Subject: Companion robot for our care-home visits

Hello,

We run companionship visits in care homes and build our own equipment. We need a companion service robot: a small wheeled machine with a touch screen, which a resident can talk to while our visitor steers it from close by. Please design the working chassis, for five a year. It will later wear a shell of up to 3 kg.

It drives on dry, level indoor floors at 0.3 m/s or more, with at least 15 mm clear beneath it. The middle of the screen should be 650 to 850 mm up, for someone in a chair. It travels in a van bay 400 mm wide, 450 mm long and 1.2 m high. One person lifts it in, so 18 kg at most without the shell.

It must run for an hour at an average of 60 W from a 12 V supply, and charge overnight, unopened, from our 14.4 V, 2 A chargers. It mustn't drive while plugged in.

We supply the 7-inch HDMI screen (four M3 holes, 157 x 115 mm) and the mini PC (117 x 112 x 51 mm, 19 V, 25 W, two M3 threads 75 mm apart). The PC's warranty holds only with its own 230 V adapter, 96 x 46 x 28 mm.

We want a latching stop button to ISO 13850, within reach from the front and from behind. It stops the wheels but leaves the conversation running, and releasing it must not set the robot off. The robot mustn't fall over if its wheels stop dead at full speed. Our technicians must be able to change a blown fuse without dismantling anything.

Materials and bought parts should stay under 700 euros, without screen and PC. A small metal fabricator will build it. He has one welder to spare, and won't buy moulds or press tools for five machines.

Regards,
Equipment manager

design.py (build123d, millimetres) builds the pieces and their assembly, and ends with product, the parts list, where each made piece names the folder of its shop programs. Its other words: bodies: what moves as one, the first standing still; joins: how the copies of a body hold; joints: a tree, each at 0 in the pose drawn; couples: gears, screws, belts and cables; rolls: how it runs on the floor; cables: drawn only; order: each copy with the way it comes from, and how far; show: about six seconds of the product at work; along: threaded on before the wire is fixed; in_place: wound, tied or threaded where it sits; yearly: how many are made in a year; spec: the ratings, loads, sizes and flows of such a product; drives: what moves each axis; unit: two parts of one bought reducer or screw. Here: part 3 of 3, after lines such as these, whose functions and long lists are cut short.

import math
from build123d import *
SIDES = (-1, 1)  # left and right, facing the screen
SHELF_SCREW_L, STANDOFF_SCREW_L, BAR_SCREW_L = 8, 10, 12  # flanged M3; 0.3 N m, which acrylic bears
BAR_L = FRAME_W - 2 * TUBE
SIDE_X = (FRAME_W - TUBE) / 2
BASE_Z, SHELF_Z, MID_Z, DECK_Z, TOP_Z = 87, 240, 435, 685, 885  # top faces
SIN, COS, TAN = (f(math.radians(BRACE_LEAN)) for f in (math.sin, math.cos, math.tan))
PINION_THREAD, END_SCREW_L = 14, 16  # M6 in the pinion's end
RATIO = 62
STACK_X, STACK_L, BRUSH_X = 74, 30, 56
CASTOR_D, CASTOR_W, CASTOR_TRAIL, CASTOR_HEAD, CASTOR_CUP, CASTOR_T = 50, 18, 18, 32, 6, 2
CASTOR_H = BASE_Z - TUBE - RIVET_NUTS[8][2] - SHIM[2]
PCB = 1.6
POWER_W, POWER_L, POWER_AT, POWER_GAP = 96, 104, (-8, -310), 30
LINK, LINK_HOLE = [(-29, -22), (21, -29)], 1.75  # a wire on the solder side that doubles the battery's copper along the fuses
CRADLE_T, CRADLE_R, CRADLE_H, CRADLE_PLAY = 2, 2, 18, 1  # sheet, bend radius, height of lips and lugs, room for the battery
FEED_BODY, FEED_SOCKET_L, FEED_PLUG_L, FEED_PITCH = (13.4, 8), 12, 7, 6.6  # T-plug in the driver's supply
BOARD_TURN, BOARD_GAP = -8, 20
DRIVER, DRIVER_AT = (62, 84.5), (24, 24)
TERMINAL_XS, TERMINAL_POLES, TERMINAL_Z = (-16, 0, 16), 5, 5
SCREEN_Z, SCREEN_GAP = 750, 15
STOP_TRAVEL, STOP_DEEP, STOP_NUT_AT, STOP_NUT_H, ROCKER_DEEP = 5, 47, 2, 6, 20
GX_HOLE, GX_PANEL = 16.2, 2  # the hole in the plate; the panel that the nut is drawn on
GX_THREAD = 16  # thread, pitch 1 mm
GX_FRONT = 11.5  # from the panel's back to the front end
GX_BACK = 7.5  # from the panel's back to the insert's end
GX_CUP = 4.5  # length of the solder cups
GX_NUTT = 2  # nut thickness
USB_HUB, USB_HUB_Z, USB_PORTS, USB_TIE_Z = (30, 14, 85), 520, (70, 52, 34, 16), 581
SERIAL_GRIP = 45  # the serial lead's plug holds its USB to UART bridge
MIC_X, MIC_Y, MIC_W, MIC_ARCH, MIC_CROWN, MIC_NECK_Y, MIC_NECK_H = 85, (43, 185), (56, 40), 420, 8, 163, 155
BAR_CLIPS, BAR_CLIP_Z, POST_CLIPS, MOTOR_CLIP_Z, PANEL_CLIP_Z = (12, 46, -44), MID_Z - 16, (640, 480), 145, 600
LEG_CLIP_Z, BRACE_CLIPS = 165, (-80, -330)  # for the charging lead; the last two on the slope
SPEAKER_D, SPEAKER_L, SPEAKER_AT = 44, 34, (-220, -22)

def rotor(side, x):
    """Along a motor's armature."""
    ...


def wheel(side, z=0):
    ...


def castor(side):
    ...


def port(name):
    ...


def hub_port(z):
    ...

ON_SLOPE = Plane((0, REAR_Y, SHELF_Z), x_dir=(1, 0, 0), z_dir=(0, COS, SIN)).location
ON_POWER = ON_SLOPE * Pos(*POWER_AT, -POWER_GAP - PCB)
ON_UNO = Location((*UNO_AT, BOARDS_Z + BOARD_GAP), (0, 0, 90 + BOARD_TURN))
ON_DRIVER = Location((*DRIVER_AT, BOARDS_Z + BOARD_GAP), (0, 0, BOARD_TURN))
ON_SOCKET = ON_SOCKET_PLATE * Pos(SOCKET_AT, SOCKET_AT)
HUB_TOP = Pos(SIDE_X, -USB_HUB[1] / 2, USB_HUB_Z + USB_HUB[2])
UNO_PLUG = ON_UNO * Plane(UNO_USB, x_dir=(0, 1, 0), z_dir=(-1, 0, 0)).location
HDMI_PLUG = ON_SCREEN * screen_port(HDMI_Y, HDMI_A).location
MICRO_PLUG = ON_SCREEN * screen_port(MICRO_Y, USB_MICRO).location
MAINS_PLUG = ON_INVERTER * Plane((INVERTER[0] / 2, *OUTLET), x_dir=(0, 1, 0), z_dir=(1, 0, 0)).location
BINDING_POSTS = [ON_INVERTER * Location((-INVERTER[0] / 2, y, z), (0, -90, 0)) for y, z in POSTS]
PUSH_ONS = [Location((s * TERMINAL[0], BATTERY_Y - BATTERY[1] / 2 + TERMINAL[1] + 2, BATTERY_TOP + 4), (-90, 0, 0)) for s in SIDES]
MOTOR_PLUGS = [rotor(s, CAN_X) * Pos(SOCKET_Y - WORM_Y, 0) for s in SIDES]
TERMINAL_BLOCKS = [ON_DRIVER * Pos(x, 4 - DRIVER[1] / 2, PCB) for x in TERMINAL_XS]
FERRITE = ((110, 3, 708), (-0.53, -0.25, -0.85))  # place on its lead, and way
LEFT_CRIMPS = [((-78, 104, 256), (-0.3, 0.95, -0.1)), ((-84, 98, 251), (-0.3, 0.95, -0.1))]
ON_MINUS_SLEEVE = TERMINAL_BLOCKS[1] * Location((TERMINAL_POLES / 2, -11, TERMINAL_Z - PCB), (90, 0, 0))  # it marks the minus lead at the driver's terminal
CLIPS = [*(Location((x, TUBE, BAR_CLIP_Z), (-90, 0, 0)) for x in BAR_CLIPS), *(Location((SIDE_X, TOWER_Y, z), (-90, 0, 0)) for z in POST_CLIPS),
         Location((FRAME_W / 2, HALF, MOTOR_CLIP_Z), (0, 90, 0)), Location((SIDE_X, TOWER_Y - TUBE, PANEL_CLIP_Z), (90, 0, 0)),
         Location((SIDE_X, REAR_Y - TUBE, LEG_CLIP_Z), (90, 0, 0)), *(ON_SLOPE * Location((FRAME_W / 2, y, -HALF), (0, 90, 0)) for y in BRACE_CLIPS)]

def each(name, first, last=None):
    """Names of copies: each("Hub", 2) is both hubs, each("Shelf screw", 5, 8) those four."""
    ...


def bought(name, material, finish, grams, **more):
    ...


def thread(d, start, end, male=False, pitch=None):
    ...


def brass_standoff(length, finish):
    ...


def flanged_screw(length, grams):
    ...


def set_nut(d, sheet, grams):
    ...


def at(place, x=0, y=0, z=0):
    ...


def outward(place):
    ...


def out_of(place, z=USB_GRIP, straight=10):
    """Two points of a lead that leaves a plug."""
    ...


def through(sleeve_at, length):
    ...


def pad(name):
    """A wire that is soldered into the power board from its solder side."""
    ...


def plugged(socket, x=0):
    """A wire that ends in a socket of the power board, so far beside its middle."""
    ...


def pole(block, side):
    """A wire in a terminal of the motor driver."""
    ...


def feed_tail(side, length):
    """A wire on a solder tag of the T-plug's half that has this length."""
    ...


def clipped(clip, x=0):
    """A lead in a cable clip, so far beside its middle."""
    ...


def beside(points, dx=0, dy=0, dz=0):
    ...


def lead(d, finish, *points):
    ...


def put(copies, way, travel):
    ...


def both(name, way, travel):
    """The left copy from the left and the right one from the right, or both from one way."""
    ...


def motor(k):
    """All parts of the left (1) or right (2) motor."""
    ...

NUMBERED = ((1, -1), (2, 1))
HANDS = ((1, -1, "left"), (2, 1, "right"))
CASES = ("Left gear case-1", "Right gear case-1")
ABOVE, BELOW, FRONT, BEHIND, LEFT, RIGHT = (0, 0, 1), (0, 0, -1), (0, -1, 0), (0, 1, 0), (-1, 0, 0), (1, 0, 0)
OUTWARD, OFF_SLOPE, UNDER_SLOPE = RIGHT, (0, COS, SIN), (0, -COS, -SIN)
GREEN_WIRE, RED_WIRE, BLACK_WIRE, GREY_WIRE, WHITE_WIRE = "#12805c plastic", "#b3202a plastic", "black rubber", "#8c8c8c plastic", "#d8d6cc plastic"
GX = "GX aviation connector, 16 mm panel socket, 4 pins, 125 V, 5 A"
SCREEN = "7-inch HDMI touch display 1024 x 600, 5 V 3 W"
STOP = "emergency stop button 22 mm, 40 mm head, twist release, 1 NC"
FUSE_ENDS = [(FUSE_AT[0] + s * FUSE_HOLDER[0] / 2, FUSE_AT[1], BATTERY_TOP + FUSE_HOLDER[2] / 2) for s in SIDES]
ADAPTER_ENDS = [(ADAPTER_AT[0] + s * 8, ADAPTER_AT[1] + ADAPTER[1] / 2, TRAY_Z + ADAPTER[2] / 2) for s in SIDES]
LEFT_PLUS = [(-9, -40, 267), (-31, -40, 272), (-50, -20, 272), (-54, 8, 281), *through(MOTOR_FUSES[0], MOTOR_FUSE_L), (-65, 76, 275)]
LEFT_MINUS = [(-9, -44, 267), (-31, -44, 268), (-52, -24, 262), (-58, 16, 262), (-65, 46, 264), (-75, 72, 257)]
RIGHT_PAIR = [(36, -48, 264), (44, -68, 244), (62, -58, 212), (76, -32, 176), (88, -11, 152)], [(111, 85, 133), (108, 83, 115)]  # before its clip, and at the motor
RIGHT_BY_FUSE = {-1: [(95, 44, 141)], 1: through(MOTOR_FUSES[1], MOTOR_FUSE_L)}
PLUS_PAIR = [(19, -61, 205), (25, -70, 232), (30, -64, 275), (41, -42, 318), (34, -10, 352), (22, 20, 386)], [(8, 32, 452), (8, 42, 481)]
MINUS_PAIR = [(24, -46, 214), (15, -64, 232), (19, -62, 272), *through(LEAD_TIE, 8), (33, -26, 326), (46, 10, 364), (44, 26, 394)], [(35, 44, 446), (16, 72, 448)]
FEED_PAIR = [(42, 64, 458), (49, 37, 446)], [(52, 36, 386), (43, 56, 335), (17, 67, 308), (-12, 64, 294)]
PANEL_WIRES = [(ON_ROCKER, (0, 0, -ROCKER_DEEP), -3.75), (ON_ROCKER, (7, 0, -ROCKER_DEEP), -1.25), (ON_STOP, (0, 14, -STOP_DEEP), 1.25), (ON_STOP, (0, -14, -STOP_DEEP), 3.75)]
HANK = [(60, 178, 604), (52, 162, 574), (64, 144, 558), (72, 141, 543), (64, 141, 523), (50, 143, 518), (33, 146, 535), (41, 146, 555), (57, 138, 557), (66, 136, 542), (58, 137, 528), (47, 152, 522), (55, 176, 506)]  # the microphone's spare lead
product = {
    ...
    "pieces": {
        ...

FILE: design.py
        "Speaker": bought("USB speaker 44 mm, 5 V 2 W", "ABS", "black plastic", 45),
        "Stop button body": bought(STOP, "PA6", "yellow plastic", 14, threads=[thread(22, (0, 0, -13), (0, 0, -0.5), male=True, pitch=1.5)]),
        "Stop button head": bought(STOP, "PA6", "red plastic", 14),
        "Stop button nut": bought(STOP, "PA6", "grey plastic", 4, threads=[thread(22, (0, 0, -STOP_NUT_AT - STOP_NUT_H), (0, 0, -STOP_NUT_AT), pitch=1.5)]),
        "Stop button contacts": bought(STOP, "PA6", "grey plastic", 17),
        "Main switch": bought("rectangular rocker switch 21 x 15, cut-out 19.2 x 13, 1-pole, 10 A", "PA6", "black plastic", 4),
        "Charging socket": bought(GX, "zinc alloy, nickel plated", "nickel", 9.6, threads=[thread(GX_THREAD, (0, 0, 0), (0, 0, GX_FRONT), male=True, pitch=1)]),
        "Charging socket insert": bought(GX, "phenolic", "black plastic", 1.2),
        "Charging socket pins": bought(GX, "brass, silver plated", "brass", 1.02),
        "Charging socket nut": bought(GX, "brass, nickel plated", "nickel", 1.4, threads=[thread(GX_THREAD, (0, 0, GX_PANEL), (0, 0, GX_PANEL + GX_NUTT), pitch=1)]),
        "Screen board": bought(SCREEN, "FR4", "#14243c plastic", 75),
        "Screen frame": bought(SCREEN, "steel DC01", "bright steel", 120),
        "Screen bezel": bought(SCREEN, "glass", "#2a2a2e plastic", 30),
        "Screen glass": bought(SCREEN, "glass", "#14a8ee plastic", 35),
        "USB hub": bought("USB hub, five ports, 5 V", "ABS", "black plastic", 35),
        "Microphone": bought("USB desk microphone with gooseneck, 5 V", "ABS", "#2c2c30 plastic", 85),
        **{f"{hand} screen tie": bought("cable tie 4.8 x 300, nylon, 220 N", "PA6", "black plastic", grams, flexible=True) for hand, grams in (("Left", 2), ("Right", 1))},
        "Cable clip": bought("self-adhesive cable clip 20 x 14 with ratchet strap, nylon", "PA6", "black plastic", 0.7),
        "Hub tie": bought("cable tie 4.8 x 200, nylon, 220 N", "PA6", "white plastic", 1.2, flexible=True),
        "Adapter tie": bought("cable tie 4.8 x 200, nylon, 220 N, black", "PA6", "black plastic", 1.3, flexible=True),
        "Tape": bought("masking tape 22 mm, 70 long", "paper", "#d6d4cc paint", 0.2, flexible=True),
        "Long tape": bought("masking tape 22 mm, 100 long", "paper", "#d6d4cc paint", 0.3, flexible=True),
        "Tape patch": bought("masking tape 20 mm, 20 long", "paper", "#d6d4cc paint", 0.05, flexible=True),
        "Tape scrap": bought("masking tape 18 mm, 10 long", "paper", "#d6d4cc paint", 0.03, flexible=True),
        "Board standoff": brass_standoff(BOARD_GAP, "brass"),
        "Power standoff": brass_standoff(POWER_GAP, "brass"),
        "Screen standoff": brass_standoff(SCREEN_GAP, "nickel"),
        # motor, wheel and end screws and the castors' stems go in with threadlocker; the other screws have a dry patch, as the liquid crazes acrylic
        "Motor screw": {"bought": "ISO7380 M6x16", "finish": "zinc steel"},
        "Wheel screw": {"bought": "ISO7380 M5x16", "finish": "zinc steel"},  # 0.7 N m, which the nylon bears for good; their shanks drive the wheel
        "End screw": {"bought": f"ISO4762 M6x{END_SCREW_L}"},  # 6 N m, with the hub held
        "Castor nut": set_nut(8, "0.5-3", 6.7),
        "Shell nut": set_nut(8, "0.5-3", 6.7),
        "Glide": bought("ribbed glide for square tube 25 x 25 x 1.2, polyethylene", "HDPE", "black plastic", 7),
        "Castor washer": bought("shim ring 8 x 14 x 0.5, steel, DIN 988", "steel DC01", "bright steel", 0.4),
        "Shelf screw": flanged_screw(SHELF_SCREW_L, 0.7),
        "Standoff screw": flanged_screw(STANDOFF_SCREW_L, 0.8),
        "Bar screw": flanged_screw(BAR_SCREW_L, 0.9),
        "Tube nut": set_nut(3, "0.5-2", 0.9),
        "Inverter screw": {"bought": "ISO7380 M4x10"},
        "Sunk screw": {"bought": "ISO10642 M3x10", "finish": "zinc steel"},
        "Board screw": {"bought": "ISO7045 M3x6", "finish": "zinc steel"},
    },
    "bodies": {
        "frame": ["Axle bar-1"],
        **{f"{hand} wheel": [*(f"{n}-{k}" for n in ("Output shaft", "Shaft seal", "Worm wheel", "Drive cushion", "Hub", "End screw", "Wheel disc", "Tyre")), *each("Wheel screw", 3 * k - 2, 3 * k)] for k, s, hand in HANDS},
        **{f"{hand} {body}": [f"{name}-{k}"] for k, s, hand in HANDS for body, name in (("armature", "Armature"), ("castor fork", "Castor fork"), ("castor wheel", "Castor wheel"))},
    },
    "joins": [
        # the frame is TIG-welded in a jig; the welds are dressed flush where a plate lies on them
        *[[f"{a}-{k}", f"{b}-{k}", "weld"] for k in (1, 2) for a, b in (
            ("Base rail", "Front post"), ("Base rail", "Rear leg"), ("Rear leg", "Shelf rail"), ("Shelf rail", "Front post"), ("Brace", "Shelf rail"), ("Brace", "Front post"),
            ("Front post", "Deck rail"), ("Brace", "Rear post"), ("Deck rail", "Rear post"), ("Deck rail", "Upper post"), ("Nose arm", "Nose leg"))],
        *[[bar, f"{side}-{k}", "weld"] for k in (1, 2) for bar, side in (
            ("Axle bar-1", "Base rail"), ("Axle bar-1", "Motor plate"), ("Axle bar-1", "Nose arm"), ("Crossbar-5", "Base rail"), ("Crossbar-1", "Base rail"), ("Crossbar-2", "Front post"), ("Crossbar-3", "Front post"),
            ("Crossbar-4", "Rear post"), *((bar, "Shelf rail") for bar in ("Crossbar-6", "Crossbar-7", "Shelf bar-1")))],
        *[[f"Shelf tab-{2 * pair + k}", f"{side}-{k}", "weld"] for k in (1, 2) for pair, side in ((0, "Front post"), (0, "Shelf rail"), (1, "Shelf rail"), (2, "Brace"), (3, "Upper post"), (4, "Base rail"))],
        ["Switch plate-1", "Deck rail-2", "weld"],
        *[["Socket plate-1", tube, "weld"] for tube in ("Crossbar-1", "Rear leg-2")],
        *[["Battery cradle-1", bar, "weld"] for bar in ("Axle bar-1", "Crossbar-5")],
        # the rivet nuts are set once the frame is coated
        *[[f"{nut}-{k}", tube, "crimp"] for k in (1, 2) for nut, tube in (("Castor nut", f"Base rail-{k}"), ("Tube nut", "Shelf bar-1"))],
        *[[nut, tube, "crimp"] for nut, tube in zip(each("Shell nut", 4), [*each("Front post", 2), *each("Rear leg", 2)])],
        ["Main switch-1", "Switch plate-1", "snap"],
        ["Charging socket insert-1", "Charging socket-1", "crimp"],  # as it is sold
        *[[a, b, "press"] for a, b in (
            *zip(each("Glide", 2), each("Nose leg", 2)), *zip(each("Motor plug", 2), CASES), ("Red push-on-1", "Battery-1"), ("Clear push-on-1", "Battery-1"), ("Mains plug-1", "Inverter-1"),
            ("USB-B plug-1", "Controller-1"), ("HDMI elbow-1", "Screen board-1"), ("Micro USB plug-1", "Screen board-1"),
            *((p, "Mini PC-1") for p in ("DC plug-1", "HDMI plug-1", "Serial plug-1", *each("USB plug", 3))), *((p, "USB hub-1") for p in each("USB plug", 4, 6)))],
        *[[a, b, "tie"] for a, b in (
            ("Left screen tie-1", "Upper post-1"), ("Right screen tie-1", "Upper post-2"), ("Hub tie-1", "Front post-2"), ("Hub tie-1", "USB hub-1"), ("Adapter tie-1", "PC adapter-1"), ("Adapter tie-1", "Inverter tray-1"),
            ("Battery strap-1", "Battery-1"), ("Battery strap-1", "Battery cradle-1"))],
        # self-adhesive tapes and clips
        *[[a, b, "glue"] for a, b in (
            ("Long tape-1", "Upper post-1"), ("Tape-1", "Rear post-1"), ("Tape-2", "Rear post-2"), ("Tape-3", "Upper post-2"), ("Tape patch-1", "Front post-2"), ("Tape scrap-1", "Brace-1"),
            *zip(each("Cable clip", len(CLIPS)), ["Crossbar-2"] * len(BAR_CLIPS) + ["Rear post-2"] * len(POST_CLIPS) + ["Front post-2", "Rear post-2", "Rear leg-2"] + ["Brace-2"] * len(BRACE_CLIPS)))],
        # stuck on with double-sided tape, which isn't drawn
        *[[a, b, "glue"] for a, b in (("Microphone-1", "Tape-2"), ("Microphone-1", "Tape-3"), ("USB hub-1", "Front post-2"), ("Speaker-1", "Brace-2"), ("Screen bezel-1", "Screen frame-1"))],
        ["Fuse holder-1", "Battery-1", "rests"],  # its two leads keep it there
    ],
    "joints": [joint for k, s, hand in HANDS for joint in (
        {"name": f"{hand} wheel", "type": "hinge", "on": "frame", "moves": f"{hand} wheel", "at": at(wheel(s)), "axis": [1, 0, 0]},
        {"name": f"{hand} armature", "type": "hinge", "on": "frame", "moves": f"{hand} armature", "at": at(rotor(s, BRUSH_X)), "axis": [0, 1, 0]},
        {"name": f"{hand} swivel", "type": "hinge", "on": "frame", "moves": f"{hand} castor fork", "at": at(castor(s)), "axis": [0, 0, 1]},
        {"name": f"{hand} castor", "type": "hinge", "on": f"{hand} castor fork", "moves": f"{hand} castor wheel", "at": at(castor(s), CASTOR_TRAIL, 0, CASTOR_D / 2 - CASTOR_H), "axis": [1, 0, 0]})],
    "couples": [{"follows": f"{hand} armature", "drive": f"{hand} wheel", "ratio": RATIO, "between": [f"Armature-{k}", f"Worm wheel-{k}"], "unit": True} for k, s, hand in HANDS],
    "drives": [{"joint": f"{hand} wheel", "by": [f"Motor can-{k}", f"Armature-{k}"], "rated": 3, "peak": 9, "speed": 360} for k, s, hand in HANDS],
    "rolls": {"along": [0, -1, 0], "wheels": [[f"{hand} {joint}", f"{name}-{k}"] for k, s, hand in HANDS for joint, name in (("wheel", "Tyre"), ("castor", "Castor wheel"))]},
    # Rails, all from the 12 V 12 Ah battery through its 30 A in-line fuse and the green leads to the power board:
    #   motors, 12 V 10 A (15 A fuse, relay K1): red pair through a polarised T-plug to the driver; from it the green pair to the left motor and the red pair to the right one,
    #     each through a 7.5 A fuse of its own, which bears the start and opens within seconds at the 15 A of a stall
    #   computer, 12 V 4 A (10 A fuse, relay K2): thick red and black leads to the inverter, its cord to the adapter, 19 V 3.4 A round the right shelf rail to the mini PC
    #   control, 12 V 0.3 A (2 A fuse): the main switch pulls K2 and feeds the controller through a low-voltage disconnect, which latches off below 10.8 V;
    #     the stop button, in series, and the controller's enable pull K1
    #   charging, 14.4 V 2 A (3 A fuse): from a plug-in charger at the rear socket, over a three-core lead, a 15 V cut-off and a blocking diode;
    #     a bridge in the charger's plug keeps K1 out
    #   USB, 5 V 1.5 A from the PC: hub, screen and its touch glass, microphone, speaker, and the bridge in the serial plug
    # The inverter's outlet has two poles and no earth, and feeds a class II adapter only.
    # The PC's commands reach the controller as 5 V serial on GND, D13 and D12, which leaves its USB socket free for programming.
    # The white lead from the power board ends on the controller's two GND pins and VIN, with the sense line on A0 and the enable line on A1.
    # The controller gives the driver PWM (D5, D6) and direction (D4, D7) over the ribbon. It ramps the wheels at 0.5 m/s2 at most (the castors lift at 3), and stops after 0.5 s without a command.
    # It reads the battery behind the stop button on its sense line, which a stop or the charger's plug pulls down; it then zeroes the PWM and waits for a new command.
    # K1, once out, stays out until the enable line has been low for 0.5 s and rises anew. At 11.2 V the controller has the PC shut down.
    # The motors have no brake and no encoder: their worms hold the robot.
    "cables": [
        lead(4.5, GREEN_WIRE, *out_of(PUSH_ONS[0], 23, 10), (-33, -46, 192), FUSE_ENDS[0]),
        *[lead(3, GREEN_WIRE, FUSE_ENDS[1], (11, -45, 195), *beside(PLUS_PAIR[0], 1.7 * s), *clipped(0, 1.7 * s)[::-1], *beside(PLUS_PAIR[1], 1.7 * s), *pad("battery +")[::-1]) for s in SIDES],
        *[lead(3, GREEN_WIRE, *out_of(PUSH_ONS[1], 23, 8), (34, -47, 199), *beside(MINUS_PAIR[0], 1.7 * s), *clipped(1, 1.7 * s - 4)[::-1], *beside(MINUS_PAIR[1], 1.7 * s), *pad("battery -")[::-1]) for s in SIDES],
        *[lead(3.2, RED_WIRE, *pad(name), *beside(FEED_PAIR[0], 1.7 * s), *clipped(1, 1.7 * s + 4), *beside(FEED_PAIR[1], 2 * s, -1.5 * s, -2 * s), *feed_tail(s, -FEED_SOCKET_L)[::-1])
          for name, s in zip(("driver +", "driver -"), SIDES)],
        *[lead(3.2, RED_WIRE, *feed_tail(s, FEED_PLUG_L), *beside([(-18, -36, 282), (-12, -59, 280), (1, -66, 275), (12, -52, 271)], 0, 0, -1.8 * s), at(TERMINAL_BLOCKS[1], s * TERMINAL_POLES / 2, -19, TERMINAL_Z - PCB), *pole(1, s)[::-1]) for s in SIDES],
        *[lead(3, GREEN_WIRE, *pole(0, s), *way, *through(crimp, 26), (-89, 132, 250)) for way, crimp, s in zip((LEFT_PLUS, LEFT_MINUS), LEFT_CRIMPS, SIDES)],
        lead(5, WHITE_WIRE, (-89, 132, 250), (-97, 148, 228), (-97, 150, 190), (-100, 118, 160), (-105, 92, 128), (-105, 70, 114), *out_of(MOTOR_PLUGS[0], 8)[::-1]),
        *[lead(3, RED_WIRE, *pole(2, s), *beside(RIGHT_PAIR[0], 1.6 * s), *clipped(5, -1.6 * s), *RIGHT_BY_FUSE[s], *beside(RIGHT_PAIR[1], 1.6 * s), *beside(out_of(MOTOR_PLUGS[1], 8)[::-1], 1.6 * s)) for s in SIDES],
        lead(5, RED_WIRE, *pad("inverter +"), (-49, 60, 458), (-47, 36, 446), *clipped(2, -2.5), (-52, 46, 388), (-68, 108, 362), (-80, 160, 296), (-93, 156, 246), (-98, 186, 162), (-101, 163, 143), (-101, 133, 144), at(BINDING_POSTS[0], 3, 0, 6)),

        lead(4, BLACK_WIRE, *pad("inverter -"), (-44, 60, 452), (-42, 36, 442), *clipped(2, 2.5), (-45, 48, 384), (-50, 120, 334), (-56, 148, 276), (-57, 150, 220), (-62, 170, 140), (-87, 163, 106), (-91, 135, 108), at(BINDING_POSTS[1], 0, 3, 6)),
        lead(3, "#2a3cb0 plastic", *[at(ON_POWER, x, y, z) for x, y, z in ((*LINK[0], 0), (-22, -22, -7), (-9, -21, -9), (6, -21, -9), (16, -25, -6), (*LINK[1], 0))]),
        lead(4, BLACK_WIRE, *out_of(MAINS_PLUG, 18, 8), (117, 117, 124), (119, 137, 127), (102, 152, 134), (74, 170, 146), (44, 204, 150), (22, 240, 143), (12, 256, 124), (9, 247, 108), ADAPTER_ENDS[1]),
        lead(3.5, BLACK_WIRE, ADAPTER_ENDS[0], (-9, 247, 108), (-8, 256, 126), (2, 238, 160), (32, 186, 188), (64, 148, 198), (86, 128, 208), (94, 118, 228), (86, 108, 248), (66, 101, 256), (46, 102, 256), *out_of(port("power"), straight=7)[::-1]),
        lead(5, GREY_WIRE, *[at(HDMI_PLUG, 0, y, 15) for y in (-28, -40)], (100, 100, 803), (98, 152, 792), (94, 182, 768), (80, 187, 725), *clipped(3, 2.5), *clipped(4, 2.5), (72, 190, 444), (56, 196, 410), (52, 172, 372), (55, 112, 338), (55, 84, 302), (46, 78, 272), (28, 84, 258), *out_of(port("video"), straight=16)[::-1]),
        lead(3, BLACK_WIRE, *out_of(MICRO_PLUG, straight=6), (128, 12.7, 756), (132, 12.5, 747), (130, 12, 740), *through(FERRITE, 32), (90, -5.5, 676), (78.5, -7, 658), *out_of(HUB_TOP)[::-1]),
        lead(3.5, BLACK_WIRE, (SIDE_X, -USB_HUB[1] / 2, USB_HUB_Z), (78, -7, 506), (92, 4, 496), (95, 36, 506), (97, 90, 492), (98, 126, 456), (92, 128, 410), (70, 116, 362), (48, 94, 322), (38, 86, 290), (26, 90, 273), *out_of(port("hub"), straight=16)[::-1]),
        lead(3, BLACK_WIRE, (MIC_X + MIC_W[0] / 2 - 8, MIC_Y[0], TOP_Z + 4), (103, 36, 882), (92, 37, 868), (90, 57, 846), (84, 59, 800), (82, 62, 745), (72, 100, 712), (55, 148, 706), (56, 178, 692), (68, 182, 668), *clipped(3, -2), *HANK, *clipped(4, -2), (64, 186, 446), (48, 190, 408), (43, 170, 366), (39, 118, 316), (38, 103, 293), *out_of(port("microphone"), straight=6)[::-1]),
        lead(3, BLACK_WIRE, at(ON_SLOPE, BAR_L / 2 - 10, SPEAKER_AT[0] + SPEAKER_D / 2, SPEAKER_AT[1]), (50, 152, 384), (46, 134, 350), (41, 102, 314), (39, 95, 284), *out_of(port("speaker"))[::-1]),
        lead(3, BLACK_WIRE, at(ON_UNO, -5, 24, PCB + 8.5), (-51, 80, 290), (-38, 82, 301), (-16, 84, 296), (6, 85, 285), *out_of(port("serial"), SERIAL_GRIP, 7)[::-1]),
        lead(3, "#8a5230 plastic", at(ON_UNO, 15, 24, PCB + 8.5), (-48, 100, 291), (-32, 102, 305), (-2, 99, 308), (18, 80, 304), (28, 64, 294), at(ON_DRIVER, 0, DRIVER[1] / 2 - 4, PCB + 8)),
        lead(3, WHITE_WIRE, at(ON_UNO, 11, -24, PCB + 8.5), (-3, 90, 294), (-6, 80, 322), (-20, 50, 400), (-30, 34, 480), (-36, 25, 538), (-36, 31, 556), (-35, 44, 559), *plugged("controller")),
        *[lead(2, BLACK_WIRE, at(place, *tab), at(place, tab[0], tab[1], tab[2] - 10), (96 + 2.4 * k, 141, 620 - k), *clipped(6, 2.4 * k - 3.6)[::-1], (62 + 2.4 * k, 134, 578), (22 + 3 * k, 96, 590), (3.5 * k - 12, 60, 584), *plugged("panel", x))
          for k, (place, tab, x) in enumerate(PANEL_WIRES)],
        lead(5, BLACK_WIRE, *out_of(ON_SOCKET, -GX_BACK - GX_CUP, -8), (46, 218, 116), (65, 222, 129), *clipped(7), (80, 235, 190), (91, 232, 210), (92, 230, 250), *clipped(8)[::-1], *clipped(9)[::-1],
             *[at(ON_SLOPE, *p) for p in ((92, -372, -20), (80, -392, -32), (40, -400, -31), (13, -392, -29))], *plugged("charger")),
        lead(3, "white plastic", (59, 148, 872), (60, 147, 888), (65, 146, 898), (76, 147, 901), (89, 151, 902), (98, 162, 901), (99, 177, 899), (96, 188, 893), (88, 186, 881), (72, 179, 866), (61, 178, 859), (59, 165, 857), (59, 149, 858), (59, 148, 872)),
        # leads that trail off over the floor (programming lead, keyboard and mouse); they are unplugged before it drives
        lead(4, WHITE_WIRE, *out_of(UNO_PLUG), (-54, -30, 266), (-70, -66, 248), (-70, -108, 204), (-32, -150, 160), (-10, -186, 100), (0, -199, 20), (-16, -218, 3), (-42, -246, 3)),
        lead(3, BLACK_WIRE, *out_of(hub_port(USB_PORTS[1])), (86, -68, 563), (96, -85, 529), (109, -94, 467), (132, -100, 281), (166, -109, 96), (163, -184, 8), (150, -229, 3), (112, -250, 3), (82, -339, 3)),
        lead(3, BLACK_WIRE, *out_of(hub_port(USB_PORTS[2])), (87, -72, 545), (103, -88, 516), (129, -111, 435), (196, -136, 313), (225, -136, 236), (299, -179, 90), (266, -285, 10), (272, -337, 3), (313, -384, 3)),
    ],
    "order": [
        {"put": ["Axle bar-1"]},
        put(each("Base rail", 2), BEHIND, 30),
        *both("Motor plate", OUTWARD, 30),
        put(each("Nose arm", 2), FRONT, 30),
        put(each("Nose leg", 2), BELOW, 30),
        put(["Crossbar-5", "Crossbar-1"], BELOW, 40),
        put(["Battery cradle-1", *each("Shelf tab", 9, 10)], ABOVE, 30),
        put(each("Front post", 2), ABOVE, 30),
        put(each("Rear leg", 2), BEHIND, 40),
        put("Socket plate-1", BEHIND, 30),
        put(each("Shelf rail", 2), ABOVE, 40),
        put(["Crossbar-6", "Crossbar-7", "Shelf bar-1"], ABOVE, 40),
        put(each("Shelf tab", 4), ABOVE, 30),
        put("Crossbar-2", FRONT, 40),
        *both("Brace", OUTWARD, 40),
        put(each("Shelf tab", 5, 6), OFF_SLOPE, 30),
        put(each("Deck rail", 2), ABOVE, 40),
        put("Crossbar-3", FRONT, 40),
        put(each("Rear post", 2), BEHIND, 40),
        put(each("Upper post", 2), ABOVE, 30),
        put("Crossbar-4", ABOVE, 40),
        put(each("Shelf tab", 7, 8), FRONT, 30),
        put("Switch plate-1", ABOVE, 30),
        put(each("Tube nut", 2), ABOVE, 20),
        put(each("Shell nut", 1, 2), FRONT, 25),
        put(each("Shell nut", 3, 4), BEHIND, 25),
        put(each("Glide", 2), BELOW, 25),
        put(["Charging socket-1", "Charging socket insert-1", "Charging socket pins-1"], FRONT, 25),
        put("Charging socket nut-1", BEHIND, 20),
        put(each("Castor nut", 2), BELOW, 25),
        put(each("Castor washer", 2), BELOW, 25),
        *[put([f"Castor {n}-{k}" for n in ("head", "fork", "wheel")], BELOW, 25) for k in (1, 2)],
        *[step for k, s in NUMBERED for step in (
            {"put": motor(k), "path": [[0, 40, 28], [0, 0, 50], [s * 70, 0, 0]]},
            put(each("Motor screw", 3 * k - 2, 3 * k), (s, 0, 0), 30),
            put(f"Hub-{k}", (s, 0, 0), 40),
            put(f"End screw-{k}", (s, 0, 0), 30),
            put([f"Wheel disc-{k}", f"Tyre-{k}"], (s, 0, 0), 30),
            put(each("Wheel screw", 3 * k - 2, 3 * k), (s, 0, 0), 25))],
        {"put": ["Inverter tray-1"], "path": [[0, 0, 40], [-220, 0, 0]]},
        put(each("Shelf screw", 17, 20), ABOVE, 20),
        put("PC shelf-1", BEHIND, 120),
        put(each("Shelf screw", 5, 8), ABOVE, 20),
        {"put": ["Mini PC-1"], "path": [[0, 0, 6], [0, 130, 0]]},
        put(each("Standoff screw", 9, 10), BELOW, 45),
        {"group": "board shelf", "steps": [{"put": ["Board shelf-1"]}, put(each("Standoff screw", 8), BELOW, 15), put(each("Board standoff", 8), ABOVE, 15)]},
        {"put": ["@board shelf"], "path": [[0, 0, 5], [0, -220, 0]]},
        {"put": [*each("Shelf screw", 4), *each("Bar screw", 2)], "path": [[0, 0, 35], [0, -200, 0]]},
        {"put": ["Inverter-1", "Red binding post-1", "Black binding post-1"], "path": [[0, 0, 35], [-220, 0, 0]]},
        put(each("Inverter screw", 4), BELOW, 45),
        {"put": ["PC adapter-1"], "path": [[0, 0, 45], [0, 150, 0]]},
        {"put": ["Adapter tie-1"], "in_place": "tied"},
        *[{"put": [name], "path": [[0, 0, CRADLE_H], [0, -170, 0]]} for name in ("Battery tray-1", "Battery-1")],
        {"put": ["Battery strap-1"], "in_place": "tied"},
        {"put": ["DC plug-1", "HDMI plug-1", "Serial plug-1", *each("USB plug", 3)], "path": [[0, -15, 0], [0, 0, 50], [110, 0, 0]]},
        {"put": ["Controller-1"], "path": [[0, 0, 30], [0, -160, 0]]},
        {"put": ["Motor driver-1", *each("Terminal block", 3)], "path": [[0, 0, 30], [0, -110, 0]]},
        put(each("Board screw", 8), ABOVE, 20),
        put("Sloping shelf-1", LEFT, 220),
        put(each("Shelf screw", 9, 12), OFF_SLOPE, 20),
        {"group": "power board", "steps": [{"put": ["Power board-1"]}, put(each("Board screw", 9, 12), UNDER_SLOPE, 15), put(each("Power standoff", 4), OFF_SLOPE, 15)]},
        {"put": ["@power board"], "path": [[0, -12 * COS, -12 * SIN], [0, -160, 0]]},
        put(each("Standoff screw", 11, 14), OFF_SLOPE, 20),
        put("Speaker-1", LEFT, 30),
        put(["Stop button body-1", "Stop button head-1"], ABOVE, 30),
        put("Stop button nut-1", BELOW, 20),
        put("Stop button contacts-1", BELOW, 20),
        put("Main switch-1", ABOVE, 30),
        {"group": "screen plate", "steps": [{"put": ["Screen plate-1"]}, put(each("Sunk screw", 4), BEHIND, 15), put(each("Screen standoff", 4), FRONT, 15)]},
        put("@screen plate", FRONT, 50),
        put(each("Shelf screw", 13, 16), FRONT, 30),
        {"put": ["Left screen tie-1", "Right screen tie-1"], "in_place": "tied"},
        put(["Screen board-1", "Screen frame-1", "Screen bezel-1", "Screen glass-1"], FRONT, 40),
        put(each("Board screw", 13, 16), FRONT, 20),
        {"put": ["Tape patch-1"], "path": [[-20, 0, 0], [0, -50, 0]]},
        put("Tape scrap-1", LEFT, 30),
        put("USB hub-1", FRONT, 30),
        {"put": ["Hub tie-1"], "in_place": "tied"},
        put(["Long tape-1", *each("Tape", 3)], ABOVE, 50),
        put("Microphone-1", ABOVE, 30),
        put(["HDMI elbow-1", "Micro USB plug-1", "Mains plug-1"], RIGHT, 40),
        *[{"put": [f"Motor plug-{k}"], "path": [[0, 15, 0], [s * 70, 0, 0]]} for k, s in NUMBERED],
        put("USB plug-4", ABOVE, 20),
        put(each("USB plug", 5, 6), FRONT, 20),
        put("USB-B plug-1", outward(UNO_PLUG), 20),
        put("Ferrite-1", RIGHT, 30),
        put("Red crimp-1", LEFT, 60),
        put("Blue crimp-1", LEFT, 60),
        put(["Feed socket-1", "Feed plug-1"], FRONT, 100),
        put("Minus sleeve-1", outward(ON_MINUS_SLEEVE), 30),
        {"put": ["Lead tie-1"], "in_place": "tied"},
        *both("Motor fuse", OUTWARD, 50),
        *[put(f"Cable clip-{k}", outward(place), 20) for k, place in enumerate(CLIPS, 1)],
        {"put": ["Fuse holder-1"], "path": [[0, 0, 5], [0, -90, 0]]},
        put(["Red push-on-1", "Clear push-on-1"], BEHIND, 12),
    ],
    "show": [
        {"move": {"roll": 90, "left swivel": 180, "right swivel": 180}, "seconds": 1},
        {"move": {"roll": 600}, "seconds": 2},
        {"move": {"roll": 510, "left swivel": 0, "right swivel": 0}, "seconds": 1},
        {"move": {"roll": 0}, "seconds": 2},
    ],
    "spec": {"grams": 13000, "volts": 12, "watts": 60, "run_hours": 1},
}
